Plant maintenance crews keep asking us for one thing on their gearboxes and bearing housings: an oil level gauge with a sampling point built in. They want to see level and colour from the walkway, and to draw oil for the lab from the same spot every time. There's only one free port, a horizontal 1/2-14 NPT in the sump wall, below the oil level. The sump is vented, so no pressure. Oil runs up to 121 °C, with cold starts at -20 °C, and the halls are dusty and things drip.

The level must be readable from 30 to 140 mm above the port's centre, from whichever side the walkway is on. Keep the whole thing within 200 mm above that centre and 130 mm out from the wall. The sample has to come from at least 200 mm in from the port's face, at a spot the fitter chooses on site, and it mustn't contain the stale oil from the gauge or upset the reading. With a hand vacuum pump (0.8 bar) I want 60 ml of ISO VG 320 at 40 °C in under a minute. The pump adapters exist already: they screw on an M16 x 2 male nose and bottom on its end face. A hollow 3 mm pin, slotted at its tip, opens the valve, and the tip stops 3.7 mm below that face. Around the pin there's room for a 12 mm spigot standing up to 4 mm proud. The point must close by itself, its cover mustn't get lost, and each point needs a place for its number.

People will grab it: allow 100 N sideways from a hand round the top of the sight and a 200 N knock on the end of the sampling point. We'll build about 2,000 a year. We're an ordinary fittings and instrument maker with saws, CNC lathes, mills and an assembly bench, and we can buy in castings, forgings, pressings, mouldings, laser work, springs, plating and catalogue parts.

# The design

**Two jobs through one port**

With one port, the gauge and the sample share a 1/2 NPT hole. The simplest layout is a common passage that feeds both. It fails on the sample: a glass of 8 mm bore holds 50 mm² x 110 mm = 5.5 ml over the reading range, and the pump would pull that stale oil down into the bottle while the level drops. So I run two circuits, one inside the other. A pickup tube goes through the middle of the mounting shank to the sampling valve, and the gauge's oil comes in round it.

The tube is 5.5 mm outside and the shank's bore 11 mm, which leaves a 2.75 mm gap all round. The two circuits meet only in the sump. A tee stands behind the shank: the sight goes up, and the valve straight out, in line with the tube. From the wall I count 19.5 mm of shank (about hand tight, with 8 mm in the port), 22.2 of tee, 21 of carrier nipple, 25 of valve body and 29.5 of cap and rivet, or 117 mm. That leaves no room for a separate stopcock, so the valve must close itself.

The pickup is soft drawn brass, 305 mm long with a 0.7 mm wall, because the fitter has to cut and bend it. Its tip lies 249 mm from the port's face. It is soldered 22 mm deep into the carrier, with 0.05 mm of gap for the tin-silver. That joint also separates the circuits.

**A sight that people grab**

100 N at the vent cap, 143 mm above the foot of the window, is 14.3 Nm. A bare 11 x 1.5 mm glass would see about 150 MPa, which glass won't bear. Clear acrylic softens near the oil's temperature. So I keep borosilicate and take the load round it. Two rods beside the glass are the usual way, but pulled square to their plane even 6 mm rods reach 100 x 143 / (2 x 21.2) = 340 MPa, and the sight grows past 23 mm wide.

A brass tube, 5/8 x 1/16 inch, does better. I mill one window 3.8 mm deep across it. The open section that remains has a modulus of about 87 mm³ in its worst direction, so 14.3 Nm gives about 165 MPa. I expect roughly twice that at the window's corners, so the tube has to be hard drawn C260 (H80, about 440 MPa).

One window must face any walkway. The guard screws into the tee's collar by M16 x 0.75 and stops half a pitch off the socket's floor, so half a turn either way covers the full circle and moves it only 0.375 mm. A set screw on the thread would bruise the crests, and the guard would bind at the next adjustment. Instead an M3 screw comes up at 45 degrees on to a plain cone below the thread, which is the same all round, and jams the thread.

The 147 mm glass is clamped endwise between two 4 mm fluoroelastomer gaskets. Their lips centre it 0.85 mm clear of the guard. The vent cap screws down until its floor meets the guard's end, metal to metal, which sets 0.8 mm, or 20%, of squeeze at each gasket. A hard hand on the spanner can't crush the glass. A PTFE washer lets the cap slip without twisting the upper gasket. Air leaves through a 5 mm bore, crosses under a pressed-on hood and goes down a slot, so drips have no straight way in.

**The sampling valve**

The adapter's pin pushes, so a spring-loaded ball is the natural valve. Metal on metal would need lapping to hold oil at so little force. I seat a 4.5 mm stainless ball in an O-ring instead, and the edge of the 3.2 mm passage limits the squeeze to 16%. The spring, 0.5 mm wire on a 4 mm mean diameter with 7 coils, has a rate of 1.2 N/mm. Compressed from 17.5 to 13.1 mm it gives 5.4 N.

Ball and ring sit in a screwed insert that stands 3.5 mm proud of the nose, inside the adapter's free room. A second O-ring near its mouth grips the pin before the pin touches the ball, so no air is drawn in and no oil runs out past it. The pin lifts the ball 1.5 mm, less the little that the ball enters its bore.

The dust cap presses a rubber disc on the insert's end as a second seal. Its shoulder lands on the nose, which sets that squeeze at 20% and gives the thread a preload. The cap hangs on a light chain, from a tab that swivels so that unscrewing doesn't wind the chain up. The chain's anchor turns under a spiral ring on the nose, and carries an aluminium tag for the point's number.

**Making 2,000 a year**

At this number bar stock beats forgings and press tools. Tee, shank, carrier, vent cap and hood are free-cutting brass. The tee is sawn from 7/8 inch square bar. Its two ports are 13 mm deep and run into each other, so a pipe tap has nowhere to run out; I bore the cores straight and chase the tapers, and sealant fills the crests. The valve body is free-cutting steel, since its nose has only 1.1 mm of wall where the insert's thread passes the neck; insert and dust cap are of the same steel. The body is zinc plated, the others blackened. Tab, anchor and tag are laser cut, with webs wider than the sheet is thick. Gaskets are compression moulded. O-rings, ball, glass, set screw, spiral ring and chain are bought.

**Order of assembly**

Solder the pickup into the carrier and leak test it. Screw shank and carrier into the tee, and the valve body on the carrier, with sealant. Drop in spring and ball, then screw in the insert, already fitted with its seals. Seat the lower gasket, screw in the guard and lock it. Slide in glass, upper gasket and washer, and screw down the vent cap with its hood. Fit anchor, spiral ring, dust cap, chain and tag last, and test with low-pressure air.

**Check against the brief**

- Port: met, 1/2-14 NPT.
- Reading range, 30 to 140 mm: met. The window shows its full width from 25 to 152 mm, at either end of the guard's adjustment. Colour shows too, though only that of the gauge's standing oil.
- Any walkway side: met, one full turn.
- Height, 200 mm: met, 179 mm. Out from the wall, 130 mm: met, 117 mm to the rivet's head; the slack chain may loop a few mm past it.
- Pickup reach, 200 mm: met, 249 mm untrimmed. A bent tip must pass the port, and it swings round as the fitting is screwed in.
- Separate sample: met by the layout. The pickup itself holds 4 ml, to be flushed first.
- 60 ml in a minute: to be tested. The 4.1 mm bore alone passes 6.5 ml/s at 0.28 Pa s, or 9 s. With the 0.54 mm ring round the ball at its full 1.5 mm of lift I estimate 20 s, without adapter and hose; a smaller lift narrows that ring and takes longer.
- Adapter fit and self-closing: met on dimensions (3.5 mm proud of 4, 11 mm across of 12) if the pin's slot is under about 2 mm long, which must be asked of the buyer; leak-tightness of the ball at 5.4 N is to be tested.
- 100 N on the sight: by the estimate above the guard holds, with about 330 of 440 MPa at the window's corners. Pulled sideways it also puts 16 Nm on the shank's pipe threads, and whether their make-up holds is to be tested.
- 200 N on the valve: met. The worst place is the carrier's thread at the tee, 14.4 Nm / 137 mm³ = 105 MPa, against more than 200 for the brass.
- -20 to 121 °C: the metals, glass and PTFE serve. Standard fluoroelastomer stiffens near -20 °C, so a low-temperature grade must be specified. Sealing at the glass is to be tested. Setting the window moves the squeeze between 15 and 25%, and length tolerances widen that to an estimated 12 to 28%. When hot, the brass outgrows the glass by about 0.25 mm. That leaves about 9% at worst; if it doesn't seal, the gaskets must be thicker.
- Cover and number: met by chain and tag. The chain only carries the cap; it is no handle.
- Dust and drips: the cap and hood shed drips. The vent slot has no filter; whether it needs one must be settled by a dust test before release.

One more weak spot: the untrimmed pickup is a 283 mm cantilever with a natural frequency of roughly 37 Hz in oil. On a machine that runs near 2,200 rpm it should be cut shorter, by 49 mm at most, or clipped; no clip is in the model yet.

design.py (build123d, millimetres) builds the pieces and their assembly, and ends with product, the parts list, where each made piece names the folder of its shop programs. Its other words: bodies: what moves as one, the first standing still; joins: how the copies of a body hold; joints: a tree, each at 0 in the pose drawn; after: joints that move first; holds_by: the pair that keeps a setting, or hand, or load; stops: copies that meet at the end of a range; springs: their two ends; order: each copy with the way it comes from, and how far; show: about six seconds of the product at work; stands: false if it is held, hung or bolted down; mounted: what a wall, door or bench holds; comes_out: pulls right out; slack: loose by nature, but captive; in_place: wound, tied or threaded where it sits; yearly: how many are made in a year; spec: the ratings, loads, sizes and flows of such a product; tolerances: datums, sizes and fits that matter, by piece.

FILE: design.py
"""Oil level gauge with a pickup tube and a sample valve. In service the sight (+x) stands upright."""
from collections import namedtuple
from itertools import accumulate
from math import radians, sin, sqrt, tan
from operator import mul

from build123d import *

INCH = 25.4
BREAK = 0.3  # edge break and lead-in
PRESS = 0.02  # the three press fits are knurled, and drawn at their size before knurling
SQUEEZE = 0.2  # share by which seals are squeezed
UP = (Align.CENTER, Align.CENTER, Align.MIN)

# Threads: major diameter and pitch; a taper's diameter at the male's tip and at the port's mouth; the female's core
Thread = namedtuple("Thread", "d pitch tip mouth core", defaults=(None, None, None))
TAPER, PIPE_DEPTH = 16, 0.8  # NPT to the gauges of ASME B1.20.1: male and female taper 1 in 16, the male is 0.8 pitch deep
PIPE_CREST = 0.08  # off the male's largest crest: the middle of that standard's truncation, so the flanks meet first
NPT_1_2 = Thread(21.34, INCH / 14, tip=20.72)  # into the sump
# The ports' straight cores are 0.35 over the basic size at the mouth, and sealant fills their flatter crests
NPT_3_8 = Thread(17.1, INCH / 18, tip=16.67, mouth=17.05, core=15.15)
NPT_1_4 = Thread(13.7, INCH / 18, tip=13.25, mouth=13.62, core=11.7)
PORT_ENGAGED, PORT_THREAD, PORT_DEPTH = 8, 10, 13  # made up about a turn and a half past hand tight
THREAD_PLAY = 0.08  # metric screws are cut this much under size, to ISO 965 class 6g
NOSE = Thread(16, 2, core=14)  # M16 x 2 test coupling for the sampling adapter
M11 = Thread(11, 1, core=10)  # seat insert
M16 = Thread(16, 0.75, core=15.25)  # both ends of the guard
M3 = Thread(3, 0.5, core=2.5)  # the guard's set screw

# Tee
BLOCK, FOOT_BEVEL, SHOULDER_BEVEL = 7 / 8 * INCH, 10, 20
COLLAR_D, COLLAR_H, COLLAR_R = 19.5, 8.2, 0.8
SOCKET_DEPTH, SOCKET_THREAD = 8.5, 7.5
SCREW_L, SCREW_POINT, SCREW_KEY, SCREW_ON_D, SCREW_PAST, SPOT_D, SPOT_AT = 4, 0.4, 1.5, 14.4, 1.5, 4, 3.5

# Shank, carrier and pickup
SHANK_AF, SHANK_END, SHANK_THREAD, SHANK_HEX = 7 / 8 * INCH, 15, 13.7, 5.5
CARRIER_AF, CARRIER_INNER, CARRIER_HEX, CARRIER_OUTER = 9 / 16 * INCH, 18.5, 7, 11.5
INNER_THREAD, OUTER_THREAD = 15, 10.4
PICKUP_D, PICKUP_L = 5.5, 305
SHANK_BORE, CARRIER_BORE, PICKUP_WALL, SOLDER_D, SOLDER_L = 11, 4, 0.7, 5.6, 22

# Sample valve
VALVE_AF, VALVE_HEX = 11 / 16 * INCH, 25
ANCHOR_SEAT, NECK_D, NECK_FROM, NECK_W, NOSE_L = 0.9, 13.2, 3.2, 1.5, 15.5
GROOVE_D, GROOVE_W, CLIP_D, CLIP_T = 15.2, 1.1, 18.5, 1  # DIN 471 groove for a 16 shaft, and its spiral ring
WELL_D, WELL_DEPTH, WELL_THREAD, WELL_CORE, WELL_LEAD = 9.3, 16, 12, 13.6, 1
PASSAGE_D, BALL_D, BALL_LIFT, BALL_ROOM_D, BALL_ROOM_L, FUNNEL_ANGLE = 3.2, 4.5, 1.5, 6, 10.4, 30
SEAT_UP, SEAT_BORE, SEAT_CORD, SEAT_GROOVE_W, LIP_D = 13.1, 3.7, 1, 1.3, 4.8
SPRING_D, SPRING_WIRE, SPRING_COILS, SPRING_FREE, SPRING_POCKET_D, SPRING_POCKET = 4.5, 0.5, 7, 17.5, 5, 3
INSERT_L, INSERT_FOOT_D, INSERT_FOOT, INSERT_PILOT_D, INSERT_SEAL_BORE, INSERT_CORD = 19.5, 7.7, 1.4, 9.1, 7.5, 1
INSERT_LEAD, INSERT_LEAD_ANGLE, INSERT_LEAD_R = 0.5, 20, 0.1  # the insert's lead-in for its O-ring, after ISO 3601-2
INSERT_THREAD_FROM, INSERT_THREAD_TO, INSERT_AF, INSERT_FLATS = 5, 17, 10, 3
PROBE_D, PROBE_SEAL_BORE, PROBE_CORD, GLAND_H = 3, 2.5, 1.5, 2  # the adapter's hollow pin and its seal
RETAINER_D, RETAINER_H = 8, 2.5

# Dust cap
CAP_D, CAP_L, CAP_GAP, CAP_CHAMFER, CAP_BAND, CAP_RIM_R, BOSS_D, BOSS_H = 19, 23.7, 2.3, 1.5, 1, 0.6, 6, 1
MOUTH_D, MOUTH_H, CAP_RELIEF, RECESS_D, DISC_D, DISC_T, UNDERCUT_D = 16.4, 1.4, 2.65, 11.5, 13, 2, 14
KNURL_PITCH, KNURL_DEPTH, RIVET_HEAD_D, RIVET_HEAD_H = 0.8, 0.25, 5.5, 1.4  # diamond knurl DIN 82 RGE
RIVET_NECK_D, RIVET_NECK_H, RIVET_D, RIVET_L, RIVET_HOLE = 3.4, 1.1, 2.5, 3.8, 4.5

# Chain and tag
LUG_T, EYE_WEB = 0.8, 1
TAB_REACH, TAB_EYE, ANCHOR_R, ANCHOR_REACH, ANCHOR_EYE = 9.5, 4.2, 9.8, 15, 3
TAB_R, TAB_HOLE, ANCHOR_HOLE = 3.7, 4.2, 16.6
WIRE, RING_WIRE, RING_R = 0.7, 0.8, 3.3
RING_TURNS, RING_PITCH = 2, 0.82
LINKS, LINK_L, LINK_W, LINK_PITCH = 11, 5, 2.4, 4.8  # plain oval links by their inside sizes
TAG_L, TAG_W, TAG_T, TAG_HOLE, TAG_EDGE, TAG_CORNER = 60, 30, 0.5, 3.2, 3.2, 0.5

# Sight
SIGHT_L, GUARD_D, GUARD_WALL = 5.5 * INCH, 5 / 8 * INCH, INCH / 16
WINDOW_BELOW, WINDOW_ABOVE, WINDOW_DEPTH, WINDOW_R = 1.5, 2.5, 3.8, 4
FOOT_D, FOOT_CONE, FOOT_THREAD, TOP_THREAD = 13.2, 0.8, 9, 7.8
GLASS_D, GLASS_WALL, CUSHION_D, CUSHION_T = 11, 1.5, 12.4, 2.8
GASKET_D, GASKET_T, GASKET_BORE, GASKET_LIP = 11.5, 4, 5.5, 1
VENT_AF, VENT_CORNERS, VENT_HEX, CROWN_D, CROWN_H, HOOD_H, HOOD_R = 18, 20, 9.5, 17, 5.5, 4.5, 0.5
VENT_SOCKET, VENT_RELIEF_D, VENT_RELIEF, VENT_BORE = 8, 16.1, 1.3, 5
SPIGOT_D, SPIGOT_H, VENT_W, VENT_H = 13, 2.5, 2.5, 1

SHANK_TURN, CARRIER_TURN, VALVE_TURN, WINDOW_TURN, VENT_TURN = 5, 24, 29, -117, -13
ANCHOR_TURN, TAB_TURN, TAG_LEAN = -117, 167, 26
RING_TILT, TAG_RING_AT, TAG_RING_OUT, TAG_RING_TILT = (87, -14, 6), 26, 1.4, (88, 0, 4)
CHAIN_IN_RING, CHAIN_IN_EYE, CHAIN_SAG, CHAIN_ROLL = (-1.4, 2.9, -0.7), (1.6, -0.8, 1.1), 130, 27

# Sizes that follow
COLLAR_TOP = BLOCK / 2 + COLLAR_H
GASKET_SEAT = COLLAR_TOP - SOCKET_DEPTH
GUARD_BORE, GLASS_BORE = GUARD_D - 2 * GUARD_WALL, GLASS_D - 2 * GLASS_WALL
GUARD_FOOT = SOCKET_DEPTH - M16.pitch / 2  # the window is set within the first turn off the socket's floor
GUARD_L = GUARD_FOOT + SIGHT_L + VENT_SOCKET
SCREW_TIP = Pos(0, SCREW_ON_D / 2, COLLAR_TOP - GUARD_FOOT + (SCREW_ON_D - FOOT_D) / 2) * Rot(-135, 0, 0)  # square to the foot's cone
WINDOW_FROM, WINDOW_TO = GUARD_FOOT + WINDOW_BELOW, GUARD_FOOT + SIGHT_L - WINDOW_ABOVE
GLASS_FOOT = GASKET_SEAT + GASKET_T * (1 - SQUEEZE)
CUSHION_FOOT = COLLAR_TOP + SIGHT_L + VENT_SOCKET - CUSHION_T
GLASS_L = CUSHION_FOOT - GASKET_T * (1 - SQUEEZE) - GLASS_FOOT
SEAM = VENT_HEX + CROWN_H
VENT_L = SEAM + SPIGOT_H
SHANK_L = 2 * SHANK_END + SHANK_HEX
CARRIER_L = CARRIER_INNER + CARRIER_HEX + CARRIER_OUTER
VALVE_L = VALVE_HEX + NOSE_L
WELL_FLOOR = VALVE_L - WELL_DEPTH
GLAND_D = PROBE_D + 2 * PROBE_CORD * (1 - SQUEEZE)
SEAT_GROOVE_D = SEAT_BORE + 2 * SEAT_CORD
BALL_UP = SEAT_UP - sqrt(BALL_D ** 2 - PASSAGE_D ** 2) / 2
SPRING_L = SPRING_POCKET + BALL_UP - sqrt((BALL_D / 2) ** 2 - (SPRING_D / 2 - SPRING_WIRE) ** 2)
CAP_SHOULDER = NOSE_L - CAP_GAP
CAP_DEPTH = CAP_SHOULDER + INSERT_L - WELL_DEPTH + DISC_T * (1 - SQUEEZE)


def half_section(*corners):
    """The face that is revolved about z, from corners (diameter, z)."""
    with BuildSketch(Plane.XZ) as profile:
        Polygon(*[(d / 2, z) for d, z in corners], align=None)
    return profile.sketch


def hexagon(af, z, length):
    """A length of hex bar, its corners chamfered 30 degrees at both ends."""
    face, rim = af - 0.1, 1.2 * af
    rise = (rim - face) / 2 * tan(radians(30))
    with BuildPart() as bar:
        with BuildSketch(Plane.XY.offset(z)):
            RegularPolygon(af / 2, 6, major_radius=False)
        extrude(amount=length)
        revolve(half_section((0, z), (face, z), (rim, z + rise), (rim, z + length - rise), (face, z + length),
                             (0, z + length)), Axis.Z, mode=Mode.INTERSECT)
    return bar.part


def pipe_end(thread, tip, shoulder):
    """The half section of a male pipe thread: chamfer, taper, and run-out to the shoulder."""
    way, lead, crest = (1 if shoulder > tip else -1), PIPE_DEPTH * thread.pitch, thread.tip - PIPE_CREST
    return half_section((0, tip), (crest - 2 * lead, tip), (crest + lead / TAPER, tip + way * lead),
                        (thread.d, tip + way * (thread.d - crest) * TAPER), (thread.d, shoulder), (0, shoulder))


def pipe_port(thread):
    """The half section of a female pipe thread, from the mouth up: taper and relief."""
    return half_section((0, 0), (thread.mouth, 0), (thread.mouth - PORT_THREAD / TAPER, PORT_THREAD),
                        (thread.d, PORT_THREAD), (thread.d, PORT_DEPTH), (0, PORT_DEPTH))


def sleeve(outer, inner, length):
    with BuildPart() as tube:
        with BuildSketch():
            Circle(outer / 2)
            Circle(inner / 2, mode=Mode.SUBTRACT)
        extrude(amount=length)
    return tube.part


def o_ring(bore, cord):
    with BuildPart() as ring:
        Torus((bore + cord) / 2, cord / 2)
    return ring.part


def lug(radius, hole, reach, eye):
    """The outline of a washer that is drawn out to an eye along x."""
    tip = eye / 2 + EYE_WEB
    lean = (radius - tip) / reach
    flank = sqrt(1 - lean ** 2)
    with BuildSketch() as outline:
        Polygon((radius * lean, -radius * flank), (reach + tip * lean, -tip * flank),
                (reach + tip * lean, tip * flank), (radius * lean, radius * flank), align=None)
        Circle(radius)
        Circle(hole / 2, mode=Mode.SUBTRACT)
        with Locations((reach, 0)):
            Circle(tip)
            Circle(eye / 2, mode=Mode.SUBTRACT)
    return outline.sketch


def make_tee():
    half, corner, collar = BLOCK / 2, BLOCK / sqrt(2) + BREAK, COLLAR_D / 2
    with BuildPart() as tee:
        # Square bar, turned to a bevelled foot, a conical shoulder and the collar
        with BuildSketch(Plane.XZ) as profile:
            Polygon((0, -half), (half - BREAK, -half), (corner, (corner - half) * tan(radians(FOOT_BEVEL)) - half), (corner, half),
                    (collar, half + (corner - collar) * tan(radians(SHOULDER_BEVEL))), (collar, COLLAR_TOP), (0, COLLAR_TOP), align=None)
            fillet(profile.vertices().group_by(Axis.X)[1], COLLAR_R)
        revolve(axis=Axis.Z)
        Box(BLOCK, BLOCK, 2 * BLOCK, mode=Mode.INTERSECT)
        # Threaded socket for the guard, whose floor seats the gasket, and the riser that feeds the glass
        with Locations((0, 0, COLLAR_TOP)):
            CounterBoreHole(M16.core / 2, M16.d / 2, SOCKET_THREAD, SOCKET_DEPTH)
            Hole(GLASS_BORE / 2, COLLAR_TOP)
        # Ports for the shank and the carrier, with the oil chamber between them
        for thread, way in (NPT_3_8, 1), (NPT_1_4, -1):
            revolve(Pos(way * half, 0, 0) * Rot(0, -90 * way, 0) * pipe_port(thread), Axis.X, mode=Mode.SUBTRACT)
        # The set screw comes up from a spot face in the back
        with Locations(SCREW_TIP * Pos(0, 0, SPOT_AT + SPOT_D)):
            CounterBoreHole(M3.d / 2, SPOT_D / 2, SPOT_D, SPOT_D + SPOT_AT + SCREW_PAST)
    return tee.part


def make_set_screw():
    with BuildPart() as screw:
        with BuildSketch():
            Circle(M3.d / 2)
        extrude(amount=-SCREW_L)
        chamfer(screw.edges().sort_by(Axis.Z)[0], SCREW_POINT)
        with BuildSketch():
            RegularPolygon(SCREW_KEY / 2, 6, major_radius=False)
        extrude(amount=-SCREW_KEY, mode=Mode.SUBTRACT)
    return screw.part


def make_shank():
    with BuildPart() as shank:
        add(hexagon(SHANK_AF, SHANK_END, SHANK_HEX))
        revolve(pipe_end(NPT_1_2, 0, SHANK_END), Axis.Z)
        revolve(pipe_end(NPT_3_8, SHANK_L, SHANK_L - SHANK_END), Axis.Z)
        # Oil for the sight passes between this bore and the pickup
        with Locations(-Plane.XY, Plane.XY.offset(SHANK_L)):
            CounterSinkHole(SHANK_BORE / 2, SHANK_BORE / 2 + BREAK, SHANK_L, 90)
    return shank.part


def make_carrier():
    with BuildPart() as carrier:
        add(hexagon(CARRIER_AF, CARRIER_INNER, CARRIER_HEX))
        revolve(pipe_end(NPT_1_4, 0, CARRIER_INNER), Axis.Z)
        revolve(pipe_end(NPT_1_4, CARRIER_L, CARRIER_L - CARRIER_OUTER), Axis.Z)
        with Locations((0, 0, CARRIER_L)):
            CounterSinkHole(CARRIER_BORE / 2, CARRIER_BORE / 2 + BREAK, CARRIER_L, 90)
        with Locations(-Plane.XY):
            CounterSinkHole(SOLDER_D / 2, SOLDER_D / 2 + BREAK, SOLDER_L, 90)
    return carrier.part


def make_pickup_tube():
    with BuildPart() as tube:
        Cylinder(PICKUP_D / 2, PICKUP_L, align=UP)
        chamfer(tube.edges().filter_by(GeomType.CIRCLE), BREAK)
        Hole(PICKUP_D / 2 - PICKUP_WALL)
    return tube.part


def make_valve_body():
    crest, neck = NOSE.d - THREAD_PLAY, NECK_FROM + NECK_W
    lead = (crest - NECK_D) / 2
    with BuildPart() as body:
        add(hexagon(VALVE_AF, 0, VALVE_HEX))
        # Seat for the chain anchor, groove for its retaining ring, neck and nose thread
        revolve(Pos(0, 0, VALVE_HEX) * half_section(
            (0, 0), (crest, 0), (crest, ANCHOR_SEAT), (GROOVE_D, ANCHOR_SEAT), (GROOVE_D, ANCHOR_SEAT + GROOVE_W),
            (crest, ANCHOR_SEAT + GROOVE_W), (crest, NECK_FROM), (NECK_D, NECK_FROM), (NECK_D, neck), (crest, neck + lead),
            (crest, NOSE_L - lead), (NECK_D, NOSE_L), (0, NOSE_L)), Axis.Z)
        # Well for the insert, with a lead-in for its O-ring; below it the spring's pocket and the inlet
        revolve(Pos(0, 0, VALVE_L) * half_section(
            (0, 0), (M11.core, 0), (M11.core, -WELL_CORE), (WELL_D, -WELL_CORE - WELL_LEAD), (WELL_D, -WELL_DEPTH),
            (0, -WELL_DEPTH)), Axis.Z, mode=Mode.SUBTRACT)
        with Locations((0, 0, VALVE_L)):
            Hole(M11.d / 2, WELL_THREAD)
            CounterBoreHole(PASSAGE_D / 2, SPRING_POCKET_D / 2, WELL_DEPTH + SPRING_POCKET)
        revolve(pipe_port(NPT_1_4), Axis.Z, mode=Mode.SUBTRACT)
    return body.part


def make_seat_insert():
    crest, lip = M11.d - THREAD_PLAY, SEAT_UP - SEAT_GROOVE_W
    lead, funnel = (crest - INSERT_PILOT_D) / 2, (BALL_ROOM_D - LIP_D) / 2 / tan(radians(FUNNEL_ANGLE))
    foot, pilot = INSERT_FOOT_D / 2, INSERT_PILOT_D / 2
    with BuildPart() as insert:
        # The foot stretches its O-ring over a rounded lead-in, so that it stays on, and stops on the well's floor
        with BuildSketch(Plane.XZ) as profile:
            Polygon((0, 0), (foot - INSERT_LEAD * tan(radians(INSERT_LEAD_ANGLE)), 0), (foot, INSERT_LEAD), (foot, INSERT_FOOT),
                    (pilot, INSERT_FOOT), (pilot, INSERT_THREAD_FROM), (crest / 2, INSERT_THREAD_FROM + lead), (crest / 2, INSERT_L),
                    (0, INSERT_L), align=None)
            fillet(profile.vertices().sort_by_distance((0, 0, 0))[1:3], INSERT_LEAD_R)
        revolve(axis=Axis.Z)
        chamfer(insert.edges().sort_by(Axis.Z)[-1], BREAK)
        # Ball chamber, and a funnel to the lip that keeps the seat's O-ring in; the passage's edge limits its squeeze
        revolve(half_section(
            (0, 0), (BALL_ROOM_D + 2 * BREAK, 0), (BALL_ROOM_D, BREAK), (BALL_ROOM_D, BALL_ROOM_L), (LIP_D, BALL_ROOM_L + funnel),
            (LIP_D, lip), (SEAT_GROOVE_D, lip), (SEAT_GROOVE_D, SEAT_UP), (PASSAGE_D, SEAT_UP), (PASSAGE_D, INSERT_L),
            (0, INSERT_L)), Axis.Z, mode=Mode.SUBTRACT)
        # The gland's wall presses the probe seal on the adapter's pin
        with Locations((0, 0, INSERT_L)):
            CounterBoreHole(GLAND_D / 2, RETAINER_D / 2, RETAINER_H, RETAINER_H + GLAND_H)
        # Spanner flats
        with BuildSketch(Plane.XY.offset(INSERT_L)):
            Circle(M11.d)
            Rectangle(2 * M11.d, INSERT_AF, mode=Mode.SUBTRACT)
        extrude(amount=-INSERT_FLATS, mode=Mode.SUBTRACT)
    return insert.part


def make_insert_seal():
    return o_ring(INSERT_SEAL_BORE, INSERT_CORD)


def make_seat_seal():
    return o_ring(SEAT_BORE, SEAT_CORD)


def make_probe_seal():
    return o_ring(PROBE_SEAL_BORE, PROBE_CORD)


def make_seal_retainer():
    with BuildPart() as retainer:
        Cylinder((RETAINER_D + PRESS) / 2, RETAINER_H, align=UP)
        chamfer(retainer.edges().filter_by(GeomType.CIRCLE), BREAK)
        with Locations(-Plane.XY, Plane.XY.offset(RETAINER_H)):
            CounterSinkHole(PASSAGE_D / 2, PASSAGE_D / 2 + BREAK, RETAINER_H, 90)
    return retainer.part


def make_valve_spring():
    return sleeve(SPRING_D, SPRING_D - 2 * SPRING_WIRE, SPRING_L)


def make_ball():
    with BuildPart() as ball:
        Sphere(BALL_D / 2)
    return ball.part


def make_dust_cap():
    with BuildPart() as cap:
        # A diamond knurl is rolled in from the band at the mouth to the top chamfer; it is drawn plain
        Cylinder(CAP_D / 2, CAP_L, align=UP)
        chamfer(cap.edges().sort_by(Axis.Z)[-1], CAP_CHAMFER)
        fillet(cap.edges().sort_by(Axis.Z)[0], CAP_RIM_R)
        Cylinder(BOSS_D / 2, CAP_L + BOSS_H, align=UP)
        # The shoulder behind the thread's relief lands on the nose, and sets the seal's squeeze
        with Locations(-Plane.XY):
            CounterBoreHole(RECESS_D / 2, NOSE.d / 2, CAP_SHOULDER, CAP_DEPTH)
            Hole(MOUTH_D / 2, MOUTH_H)
        with Locations((0, 0, CAP_SHOULDER - CAP_RELIEF)):
            Cylinder(MOUTH_D / 2, CAP_RELIEF, align=UP, mode=Mode.SUBTRACT)
        # The undercut keeps the seal in the cap
        with Locations((0, 0, CAP_DEPTH - DISC_T)):
            Cylinder(UNDERCUT_D / 2, DISC_T, align=UP, mode=Mode.SUBTRACT)
        with Locations((0, 0, CAP_L + BOSS_H)):
            Hole(RIVET_D / 2, RIVET_HOLE)
    return cap.part


def make_cap_seal():
    with BuildPart() as seal:
        Cylinder(DISC_D / 2, DISC_T, align=UP)
    return seal.part


def make_cap_rivet():
    with BuildPart() as rivet:
        with Locations((0, 0, -RIVET_L)):
            Cylinder((RIVET_D + PRESS) / 2, RIVET_L, align=UP)
        Cylinder(RIVET_NECK_D / 2, RIVET_NECK_H, align=UP)
        with Locations((0, 0, RIVET_NECK_H)):
            Cylinder(RIVET_HEAD_D / 2, RIVET_HEAD_H, align=UP)
        ends = rivet.edges().sort_by(Axis.Z)
        chamfer([ends[0], ends[-1]], BREAK)
    return rivet.part


def make_swivel_tab():
    with BuildPart() as tab:
        extrude(lug(TAB_R, TAB_HOLE, TAB_REACH, TAB_EYE), LUG_T)
    return tab.part


def make_chain_anchor():
    with BuildPart() as anchor:
        extrude(lug(ANCHOR_R, ANCHOR_HOLE, ANCHOR_REACH, ANCHOR_EYE), LUG_T)
    return anchor.part


def make_retaining_ring():
    return sleeve(CLIP_D, GROOVE_D, CLIP_T)  # two close turns of flat wire


def make_split_ring():
    height = RING_TURNS * RING_PITCH
    with BuildPart() as ring:
        with BuildLine():
            coil = Helix(RING_PITCH, height, RING_R, center=(0, 0, -height / 2))
        with BuildSketch(Plane(coil @ 0, z_dir=coil % 0)):
            Circle(RING_WIRE / 2)
        sweep(is_frenet=True)
    return ring.part


def make_chain_link():
    with BuildPart() as link:
        with BuildSketch(mode=Mode.PRIVATE) as oval:
            SlotOverall(LINK_L + WIRE, LINK_W + WIRE)
        with BuildSketch(Plane.YZ), Locations(((LINK_W + WIRE) / 2, 0)):
            Circle(WIRE / 2)
        sweep(path=oval.wire())
    return link.part


def make_tag():
    with BuildPart() as tag:
        with BuildSketch():
            with Locations((TAG_L / 2 - TAG_EDGE, TAG_W / 2 - TAG_EDGE)):
                RectangleRounded(TAG_L, TAG_W, TAG_CORNER)
            Circle(TAG_HOLE / 2, mode=Mode.SUBTRACT)
        extrude(amount=TAG_T)
    return tag.part

def make_guard():
    with BuildPart() as guard:
        # The set screw bears on the plain cone below the foot's thread, and jams that thread in the collar
        revolve(half_section((GUARD_BORE, 0), (FOOT_D, 0), (FOOT_D + 2 * FOOT_CONE, FOOT_CONE), (GUARD_D, 2 * FOOT_CONE),
                             (GUARD_D, GUARD_L), (GUARD_BORE, GUARD_L)), Axis.Z)
        chamfer(guard.faces().sort_by(Axis.Z)[-1].outer_wire().edges(), 0.6 * M16.pitch)
        # The window is milled across the tube
        with BuildSketch(Plane.XZ), Locations((GUARD_D - WINDOW_DEPTH, (WINDOW_FROM + WINDOW_TO) / 2)):
            RectangleRounded(GUARD_D, WINDOW_TO - WINDOW_FROM, WINDOW_R)
        extrude(amount=GUARD_D, both=True, mode=Mode.SUBTRACT)
    return guard.part


def make_sight_glass():
    return sleeve(GLASS_D, GLASS_BORE, GLASS_L)


def make_glass_gasket():
    """One at each end of the glass. Its lips enter the glass and the riser or cushion, and hold the glass clear of the guard."""
    tip, top = GLASS_BORE - 2 * BREAK, GASKET_T + GASKET_LIP
    with BuildPart() as gasket:
        revolve(half_section((GASKET_BORE, -GASKET_LIP), (tip, -GASKET_LIP), (GLASS_BORE, 0), (GASKET_D, 0), (GASKET_D, GASKET_T),
                             (GLASS_BORE, GASKET_T), (tip, top), (GASKET_BORE, top)), Axis.Z)
    return gasket.part


def make_glass_cushion():
    """The vent cap slips on it, and doesn't twist the gaskets."""
    return sleeve(CUSHION_D, GLASS_BORE, CUSHION_T)


def make_vent_cap():
    bevel = (VENT_CORNERS - CROWN_D) / 2
    with BuildPart() as cap:
        with BuildSketch():
            RegularPolygon(VENT_AF / 2, 6, major_radius=False)
        extrude(amount=VENT_HEX)
        revolve(half_section((0, 0), (CROWN_D, 0), (VENT_CORNERS, bevel), (VENT_CORNERS, VENT_HEX - bevel / 3),
                             (CROWN_D, VENT_HEX), (0, VENT_HEX)), Axis.Z, mode=Mode.INTERSECT)
        Cylinder(CROWN_D / 2, SEAM, align=UP)
        chamfer(cap.edges().sort_by(Axis.Z)[-1], BREAK / 2)
        Cylinder((SPIGOT_D + PRESS) / 2, VENT_L, align=UP)
        chamfer(cap.edges().sort_by(Axis.Z)[-1], BREAK)
        # The socket's floor presses the cushion and stops on the guard's end, so the glass can't be crushed
        with Locations(-Plane.XY):
            CounterBoreHole(VENT_BORE / 2, M16.d / 2, VENT_SOCKET)
            Hole(VENT_RELIEF_D / 2, M16.pitch)  # clears the run-out of the guard's thread
        with Locations((0, 0, VENT_SOCKET - VENT_RELIEF)):
            Cylinder(VENT_RELIEF_D / 2, VENT_RELIEF, align=UP, mode=Mode.SUBTRACT)
        # Vent slot down the back of the spigot and out under the hood's rim
        with BuildSketch(Plane.XY.offset(SEAM - VENT_H)), Locations((0, SPIGOT_D - VENT_H)):
            SlotOverall(SPIGOT_D, VENT_W, rotation=90)
        extrude(amount=VENT_H + SPIGOT_H, mode=Mode.SUBTRACT)
    return cap.part


def make_vent_hood():
    with BuildPart() as hood:
        Cylinder(CROWN_D / 2, HOOD_H, align=UP)
        fillet(hood.edges().sort_by(Axis.Z)[-1], HOOD_R)
        Cylinder(SPIGOT_D / 2, SPIGOT_H + VENT_H, align=UP, mode=Mode.SUBTRACT)
        chamfer(hood.edges().group_by(Axis.Z)[0], BREAK / 2)
    return hood.part


# Places along the pickup, whose tip is at z = 0, and along the sight
CARRIER_Z = PICKUP_L - SOLDER_L
TEE_Z = CARRIER_Z + PORT_ENGAGED - BLOCK / 2
SHANK_Z = TEE_Z - BLOCK / 2 + PORT_ENGAGED - SHANK_L
VALVE_Z = CARRIER_Z + CARRIER_L - PORT_ENGAGED
INSERT_Z = VALVE_Z + WELL_FLOOR
SPRING_Z = INSERT_Z - SPRING_POCKET
RETAINER_Z = INSERT_Z + INSERT_L - RETAINER_H
ANCHOR_Z = VALVE_Z + VALVE_HEX
CAP_Z = ANCHOR_Z + CAP_GAP
TAB_Z = CAP_Z + CAP_L + BOSS_H
VENT_X = COLLAR_TOP + SIGHT_L


def on_pickup(z, turn=0):
    return Pos(0, 0, z) * Rot(0, 0, turn)


def on_sight(x, turn=0):
    return Pos(x, 0, TEE_Z) * Rot(0, 90, 0) * Rot(0, 0, turn)


set_screw = on_sight(0) * SCREW_TIP * Pos(0, 0, SCREW_L)

# One ring hangs in the anchor's eye; the tag's ring and the chain hang in that
anchor_eye = on_pickup(ANCHOR_Z, ANCHOR_TURN) * Pos(ANCHOR_REACH, 0, LUG_T / 2) * Rot(*RING_TILT)
anchor_ring = anchor_eye * Pos(RING_R, 0, 0)
ring_in_ring = anchor_ring * Rot(0, 0, TAG_RING_AT) * Pos(TAG_RING_OUT, 0, 0) * Rot(*TAG_RING_TILT)
tag_ring = ring_in_ring * Pos(RING_R, 0, 0)
tag_eye = tag_ring * Pos(RING_R, 0, 0)


def chain_pose(lift):
    """The chain is an arc from ring to tab: its first link's place and the bend at each link, with the cap raised by lift."""
    start = (anchor_ring * Pos(CHAIN_IN_RING)).position
    span = (on_pickup(TAB_Z + lift, TAB_TURN) * Pos(TAB_REACH, 0, LUG_T / 2) * Pos(CHAIN_IN_EYE)).position - start
    bend = 360 / LINKS
    while LINK_PITCH * sin(radians(LINKS * bend / 2)) / sin(radians(bend / 2)) < span.length:
        bend -= 0.02
    bight = Plane(start, span, span.cross(Vector(1, 0, 0).rotate(Axis.Z, CHAIN_SAG)))
    return bight.location * Rot(0, 0, bend * (LINKS - 1) / 2), bend


first_link, rest_bend = chain_pose(0)
knuckles = list(accumulate([first_link] + [Pos(LINK_PITCH, 0, 0) * Rot(0, 0, -rest_bend)] * (LINKS - 1), mul))

if __name__ == "__main__":
    split_ring, link, gasket = make_split_ring(), make_chain_link(), make_glass_gasket()
    assembly = Compound(children=[
        on_sight(0) * make_tee(),  # Tee-1
        on_pickup(SHANK_Z, SHANK_TURN) * make_shank(),  # Shank-1
        on_pickup(CARRIER_Z, CARRIER_TURN) * make_carrier(),  # Carrier-1
        on_pickup(0) * make_pickup_tube(),  # Pickup tube-1
        on_pickup(VALVE_Z, VALVE_TURN) * make_valve_body(),  # Valve body-1
        on_pickup(SPRING_Z) * make_valve_spring(),  # Valve spring-1
        on_pickup(INSERT_Z + BALL_UP) * make_ball(),  # Ball-1
        on_pickup(INSERT_Z) * make_seat_insert(),  # Seat insert-1
        on_pickup(INSERT_Z + INSERT_FOOT / 2) * make_insert_seal(),  # Insert seal-1
        on_pickup(INSERT_Z + SEAT_UP - SEAT_CORD / 2) * make_seat_seal(),  # Seat seal-1
        on_pickup(RETAINER_Z - GLAND_H / 2) * make_probe_seal(),  # Probe seal-1
        on_pickup(RETAINER_Z) * make_seal_retainer(),  # Seal retainer-1
        on_pickup(CAP_Z) * make_dust_cap(),  # Dust cap-1
        on_pickup(CAP_Z + CAP_DEPTH - DISC_T) * make_cap_seal(),  # Cap seal-1
        on_pickup(TAB_Z) * make_cap_rivet(),  # Cap rivet-1
        on_pickup(TAB_Z, TAB_TURN) * make_swivel_tab(),  # Swivel tab-1
        on_pickup(ANCHOR_Z, ANCHOR_TURN) * make_chain_anchor(),  # Chain anchor-1
        on_pickup(ANCHOR_Z + ANCHOR_SEAT) * make_retaining_ring(),  # Retaining ring-1
        anchor_ring * Rot(0, 0, 180) * split_ring,  # Split ring-1
        tag_ring * Rot(0, 0, -90) * split_ring,  # Split ring-2
        *[at * Pos(LINK_PITCH / 2, 0, 0) * Rot(CHAIN_ROLL + 90 * i, 0, 0) * link for i, at in enumerate(knuckles)],  # Chain link
        Pos(tag_eye.position) * Rot(0, 90, 180 - TAG_LEAN) * make_tag(),  # Tag-1
        on_sight(GASKET_SEAT) * gasket,  # Glass gasket-1
        on_sight(COLLAR_TOP - GUARD_FOOT, WINDOW_TURN) * make_guard(),  # Guard-1
        set_screw * make_set_screw(),  # Set screw-1
        on_sight(GLASS_FOOT) * make_sight_glass(),  # Sight glass-1
        on_sight(CUSHION_FOOT - GASKET_T) * gasket,  # Glass gasket-2
        on_sight(CUSHION_FOOT) * make_glass_cushion(),  # Glass cushion-1
        on_sight(VENT_X, VENT_TURN) * make_vent_cap(),  # Vent cap-1
        on_sight(VENT_X + SEAM) * make_vent_hood(),  # Vent hood-1
    ])

BRASS, DRAWN_BRASS = "brass C360", "brass C260"
STEEL, SPRING_STEEL, FKM = "free-cutting steel 11SMnPb30", "stainless spring steel 301", "rubber FKM"
BLACK, YELLOW_ZINC = "blackened steel", "#d2c382 zinc"
MALE, FEMALE = True, False
X, Z = Vector(1, 0, 0), Vector(0, 0, 1)
CAP_TURNS = 10
CAP_OFF = 360 * CAP_TURNS
UNLOCKED = {"vent cap": 360, "set screw": 360}  # both are slackened a turn before the window is set
links = [f"link {i + 1}" for i in range(LINKS)]
link_copies = [f"Chain link-{i + 1}" for i in range(LINKS)]


def made(folder, material, finish, *threads, **more):
    return {"folder": folder, "material": material, "finish": finish, "threads": threads, **more}


def threaded(male, thread, start, end, axis=Axis.Z):
    return {"male": male, "d": thread.d, "pitch": thread.pitch,
            "from": axis.position + axis.direction * start, "to": axis.position + axis.direction * end}


def hung(body, on, at, kind="hinge"):
    return {"name": body, "type": kind, "on": on, "moves": body, "at": at.position,
            "axis": Z if kind == "ball" else at.z_axis.direction, "slack": True}


def unscrewed(turns):
    """The dust cap so many turns out: the tab swivels back by as many, and the chain straightens."""
    place, bend = chain_pose(turns * NOSE.pitch)
    tilt, lean, turn = (Rot(0, 0, -90) * place * first_link.inverse() * Rot(0, 0, 90)).orientation
    return {"dust cap": 360 * turns, "swivel": -360 * turns, "link 1.tilt": tilt, "link 1.lean": lean, "link 1.turn": turn,
            **{body: rest_bend - bend for body in links[1:]}}


cap_moves = [{"move": unscrewed(turns), "seconds": 0.3, "steady": True} for turns in range(0, CAP_TURNS + 1, 2)]

product = {
    "name": "Oil level gauge with pickup tube and sample valve",
    "yearly": 2000,
    "pieces": {
        "Tee": made("tee", BRASS, "brass", threaded(FEMALE, NPT_3_8, BLOCK / 2, BLOCK / 2 - PORT_THREAD, Axis.X),
                    threaded(FEMALE, NPT_1_4, -BLOCK / 2, PORT_THREAD - BLOCK / 2, Axis.X),
                    threaded(FEMALE, M16, COLLAR_TOP, COLLAR_TOP - SOCKET_THREAD),
                    threaded(FEMALE, M3, SPOT_AT, -SCREW_PAST, SCREW_TIP.z_axis)),
        "Set screw": {"bought": f"ISO4026 M{M3.d}x{SCREW_L}", "material": "stainless steel 304"},
        "Shank": made("shank", BRASS, "brass", threaded(MALE, NPT_1_2, 0, SHANK_THREAD),
                      threaded(MALE, NPT_3_8, SHANK_L, SHANK_L - SHANK_THREAD)),
        "Carrier": made("carrier", BRASS, "brass", threaded(MALE, NPT_1_4, 0, INNER_THREAD),
                        threaded(MALE, NPT_1_4, CARRIER_L, CARRIER_L - OUTER_THREAD)),
        "Pickup tube": made("pickup_tube", DRAWN_BRASS, "brass"),
        "Valve body": made("valve_body", STEEL, YELLOW_ZINC, threaded(FEMALE, NPT_1_4, 0, PORT_THREAD),
                           threaded(MALE, NOSE, VALVE_L, VALVE_HEX + NECK_FROM + NECK_W),
                           threaded(FEMALE, M11, VALVE_L, VALVE_L - WELL_THREAD)),
        "Valve spring": made("valve_spring", "stainless steel 304", "stainless steel"),
        "Ball": {"bought": f"BALL {BALL_D}", "material": "stainless steel 420"},
        "Seat insert": made("seat_insert", STEEL, BLACK, threaded(MALE, M11, INSERT_THREAD_FROM, INSERT_THREAD_TO)),
        "Insert seal": {"bought": f"ORING {INSERT_SEAL_BORE}x{INSERT_CORD}", "material": FKM},
        "Seat seal": {"bought": f"ORING {SEAT_BORE}x{SEAT_CORD}", "material": FKM},
        "Probe seal": {"bought": f"ORING {PROBE_SEAL_BORE}x{PROBE_CORD}", "material": FKM},
        "Seal retainer": made("seal_retainer", STEEL, BLACK),
        "Dust cap": made("dust_cap", STEEL, BLACK, threaded(FEMALE, NOSE, MOUTH_H, CAP_SHOULDER - CAP_RELIEF)),
        "Cap seal": made("cap_seal", FKM, "black rubber"),
        "Cap rivet": made("cap_rivet", STEEL, BLACK),
        "Swivel tab": made("swivel_tab", SPRING_STEEL, BLACK),
        "Chain anchor": made("chain_anchor", SPRING_STEEL, BLACK),
        "Retaining ring": {"bought": f"spiral retaining ring for a {NOSE.d} shaft, {GROOVE_D} x {CLIP_D} x {CLIP_T}",
                           "material": SPRING_STEEL, "finish": BLACK},
        "Split ring": made("split_ring", SPRING_STEEL, BLACK),
        "Chain link": {"bought": f"soldered oval link chain {WIRE} x {LINK_L}", "material": "brass C260",
                       "finish": BLACK},  # blackened brass
        "Tag": made("tag", "aluminium 5052-H32", "#bfb29e anodised aluminium"),
        "Glass gasket": made("glass_gasket", FKM, "black rubber"),
        "Guard": made("guard", DRAWN_BRASS, "brass", threaded(MALE, M16, 0, FOOT_THREAD),
                      threaded(MALE, M16, GUARD_L, GUARD_L - TOP_THREAD), temper="hard drawn H80, ASTM B135"),
        "Sight glass": {"bought": f"borosilicate gauge glass {GLASS_D} x {GLASS_WALL} x {GLASS_L:.0f}, ends ground to +-0.2",
                        "material": "glass", "finish": "clear", "grams": 16},
        "Glass cushion": made("glass_cushion", "PTFE", "white plastic"),
        "Vent cap": made("vent_cap", BRASS, "brass", threaded(FEMALE, M16, VENT_RELIEF, VENT_SOCKET - VENT_RELIEF)),
        "Vent hood": made("vent_hood", BRASS, "brass"),
    },
    "bodies": {
        "fitting": ["Tee-1"],
        "set screw": ["Set screw-1"],
        "guard": ["Guard-1"],
        "vent cap": ["Vent cap-1", "Vent hood-1"],
        "dust cap": ["Dust cap-1", "Cap seal-1", "Cap rivet-1"],
        "ball": ["Ball-1"],
        "tab": ["Swivel tab-1"],
        "anchor": ["Chain anchor-1"],
        "anchor ring": ["Split ring-1"],
        "tag ring": ["Split ring-2"],
        "tag": ["Tag-1"],
        **{body: [copy] for body, copy in zip(links, link_copies)},
    },
    "joins": [
        ["Pickup tube-1", "Carrier-1", "solder"],  # tin-silver, which leaves the carrier hard
        ["Seat insert-1", "Valve body-1", "glue"],  # screwed to its stop at 3 Nm with thread lock
        ["Seal retainer-1", "Seat insert-1", "press"],
        ["Cap rivet-1", "Dust cap-1", "press"],
        ["Vent hood-1", "Vent cap-1", "press"],
        ["Retaining ring-1", "Valve body-1", "snap"],
    ],
    "joints": [
        {"name": "set screw", "type": "screw", "on": "fitting", "moves": "set screw", "at": set_screw.position,
         "axis": set_screw.z_axis.direction, "pitch": M3.pitch, "range": [0, 360 * SPOT_AT / M3.pitch], "comes_out": True},
        # The guard's first turn brings the window all the way round; the rest take the sight off the tee
        {"name": "guard", "type": "screw", "on": "fitting", "moves": "guard", "at": [COLLAR_TOP, 0, TEE_Z], "axis": X,
         "pitch": M16.pitch, "range": [-180, 360 * (SOCKET_THREAD + FOOT_THREAD) / M16.pitch], "comes_out": True, "after": UNLOCKED,
         "holds_by": ["Set screw-1", "Guard-1"]},
        {"name": "vent cap", "type": "screw", "on": "guard", "moves": "vent cap", "at": [VENT_X, 0, TEE_Z], "axis": X,
         "pitch": M16.pitch, "range": [0, 360 * VENT_SOCKET / M16.pitch], "comes_out": True},
        {"name": "dust cap", "type": "screw", "on": "fitting", "moves": "dust cap", "at": [0, 0, CAP_Z], "axis": Z,
         "pitch": NOSE.pitch, "range": [0, CAP_OFF], "comes_out": True, "holds_by": ["Cap seal-1", "Seat insert-1"]},
        # The spring holds the ball shut; the load is the sampling adapter's pin, whose stroke ends the range
        {"name": "ball", "type": "slide", "on": "fitting", "moves": "ball", "at": [0, 0, INSERT_Z + BALL_UP], "axis": -Z,
         "range": [0, BALL_LIFT], "after": {"dust cap": CAP_OFF}, "holds_by": "load"},
        {"name": "swivel", "type": "hinge", "on": "dust cap", "moves": "tab", "at": [0, 0, TAB_Z], "axis": Z, "slack": True},
        hung("anchor", "fitting", on_pickup(ANCHOR_Z)),
        hung("anchor ring", "anchor", anchor_eye),
        hung("tag ring", "anchor ring", ring_in_ring),
        hung("tag", "tag ring", tag_eye),
        hung(links[0], "anchor ring", first_link, "ball"),
        *map(hung, links[1:], links, knuckles[1:]),
    ],
    "stops": [{"joint": "ball", "at": 0, "between": ["Ball-1", "Seat insert-1"]},
              {"joint": "dust cap", "at": 0, "between": ["Dust cap-1", "Valve body-1"]},
              {"joint": "set screw", "at": 0, "between": ["Set screw-1", "Guard-1"]},
              {"joint": "guard", "at": -180, "between": ["Guard-1", "Tee-1"]},
              {"joint": "vent cap", "at": 0, "between": ["Vent cap-1", "Guard-1"]}],
    "springs": [{"copy": "Valve spring-1", "from": ["fitting", [0, 0, SPRING_Z]], "to": ["ball", [0, 0, SPRING_Z + SPRING_L]]}],
    "order": [
        {"group": "pickup", "steps": [{"put": ["Carrier-1"]}, {"put": ["Pickup tube-1"], "from": -Z, "travel": 30}]},
        {"put": ["Tee-1"]},
        {"put": ["Shank-1"], "from": -Z, "travel": 15},  # the three pipe threads take sealant
        {"put": ["@pickup"], "from": Z, "travel": PICKUP_L},
        {"put": ["Valve body-1"], "from": Z, "travel": 20},
        {"put": ["Valve spring-1"], "from": Z, "travel": 25},
        {"put": ["Ball-1"], "from": Z, "travel": 15},
        {"group": "insert", "steps": [
            {"put": ["Seat insert-1"]},
            {"put": ["Seat seal-1"], "from": -Z, "travel": 20},
            {"put": ["Probe seal-1"], "from": Z, "travel": 10},
            {"put": ["Seal retainer-1"], "from": Z, "travel": 10},
            {"put": ["Insert seal-1"], "from": -Z, "travel": 10}]},
        {"put": ["@insert"], "from": Z, "travel": 20},
        {"put": ["Glass gasket-1"], "from": X, "travel": 15},
        {"put": ["Guard-1"], "from": X, "travel": 15},
        {"put": ["Set screw-1"], "from": set_screw.z_axis.direction, "travel": 10},
        {"put": ["Sight glass-1"], "from": X, "travel": 165},
        {"put": ["Glass gasket-2"], "from": X, "travel": 10},
        {"put": ["Glass cushion-1"], "from": X, "travel": 10},
        {"group": "vent", "steps": [{"put": ["Vent cap-1"]}, {"put": ["Vent hood-1"], "from": X, "travel": 10}]},
        {"put": ["@vent"], "from": X, "travel": 15},
        {"put": ["Chain anchor-1"], "from": Z, "travel": 25},
        {"put": ["Retaining ring-1"], "in_place": "wound"},  # one end first, into its groove
        # The chain comes made up, and only its end link is closed and soldered in the tab's eye
        {"group": "chain", "steps": [{"put": ["Swivel tab-1"]}, *[{"put": [copy], "in_place": "opened"} for copy in link_copies[::-1]]]},
        {"group": "cap", "steps": [
            {"put": ["Dust cap-1"]},
            {"put": ["@chain"], "from": Z, "travel": 40},
            {"put": ["Cap rivet-1"], "from": Z, "travel": 10},
            {"put": ["Cap seal-1"], "from": -Z, "travel": 25}]},
        {"put": ["@cap"], "from": Z, "travel": 25},
        {"put": ["Split ring-1"], "in_place": "wound"},
        {"put": ["Tag-1"], "from": [0, -1, 0], "travel": 40},
        {"put": ["Split ring-2"], "in_place": "wound"},
    ],
    "show": [
        *[{"move": {joint: turned}, "seconds": 0.3} for joint, turned in UNLOCKED.items()],
        *[{"move": {"guard": turned}, "seconds": 0.6} for turned in (-180, 180, 0)],
        {"move": {"set screw": 0}, "seconds": 0.3},
        {"move": {"vent cap": 0}, "seconds": 0.4},
        *cap_moves[1:],
        {"move": {"ball": BALL_LIFT}, "seconds": 0.4},
        {"move": {"ball": 0}, "seconds": 0.4},
        *cap_moves[-2::-1],
    ],
    "stands": False,
    "mounted": ["Shank-1"],

    # The guard's length sets the gaskets' squeeze
    "tolerances": {"Guard": {"datums": [[(GUARD_BORE + FOOT_D) / 4, 0, 0]],
                             "features": [{"at": [FOOT_D / 2, 0, GUARD_L], "place": 0.1}]}},
    "spec": {
        "mates": [["Shank-1", "1/2 NPT"], ["Valve body-1", "M16x2"]],
        "celsius": [-20, 121],
        # Both caps tight; a hand on the sight's top, a knock on the valve, a tug on the chain
        "loads": [{"joint": "dust cap", "newton_metres": 1}, {"joint": "vent cap", "newton_metres": 1.5},
                  {"on": "Vent cap-1", "newtons": 100, "way": [0, 1, 0], "at": [VENT_X + VENT_HEX / 2, 0, TEE_Z]},
                  {"on": "Dust cap-1", "newtons": 200, "way": -X, "at": [0, 0, CAP_Z + CAP_L]},
                  {"on": "Chain anchor-1", "newtons": 50, "way": Z, "at": anchor_eye.position}],
        "flows": [
            # Sample, level and vent; the sample's 0.8 bar is a vacuum
            {"of": "oil", "bar": 0.8, "in": [0, 0, 1], "out": [0, 0, RETAINER_Z + 1], "bore": PROBE_D,
             "open": {"dust cap": CAP_OFF, "ball": BALL_LIFT}, "shut": {"dust cap": CAP_OFF, "ball": 0}},
            {"of": "oil", "bar": 0, "in": [(SHANK_BORE + PICKUP_D) / 4, 0, SHANK_Z + 1], "out": [VENT_X, 0, TEE_Z], "bore": 2},
            {"of": "air", "bar": 0, "in": [VENT_X, 0, TEE_Z],
             "out": (on_sight(VENT_X + SEAM - VENT_H / 2, VENT_TURN) * Pos(0, CROWN_D / 2 - 1, 0)).position},
        ],
    },
}
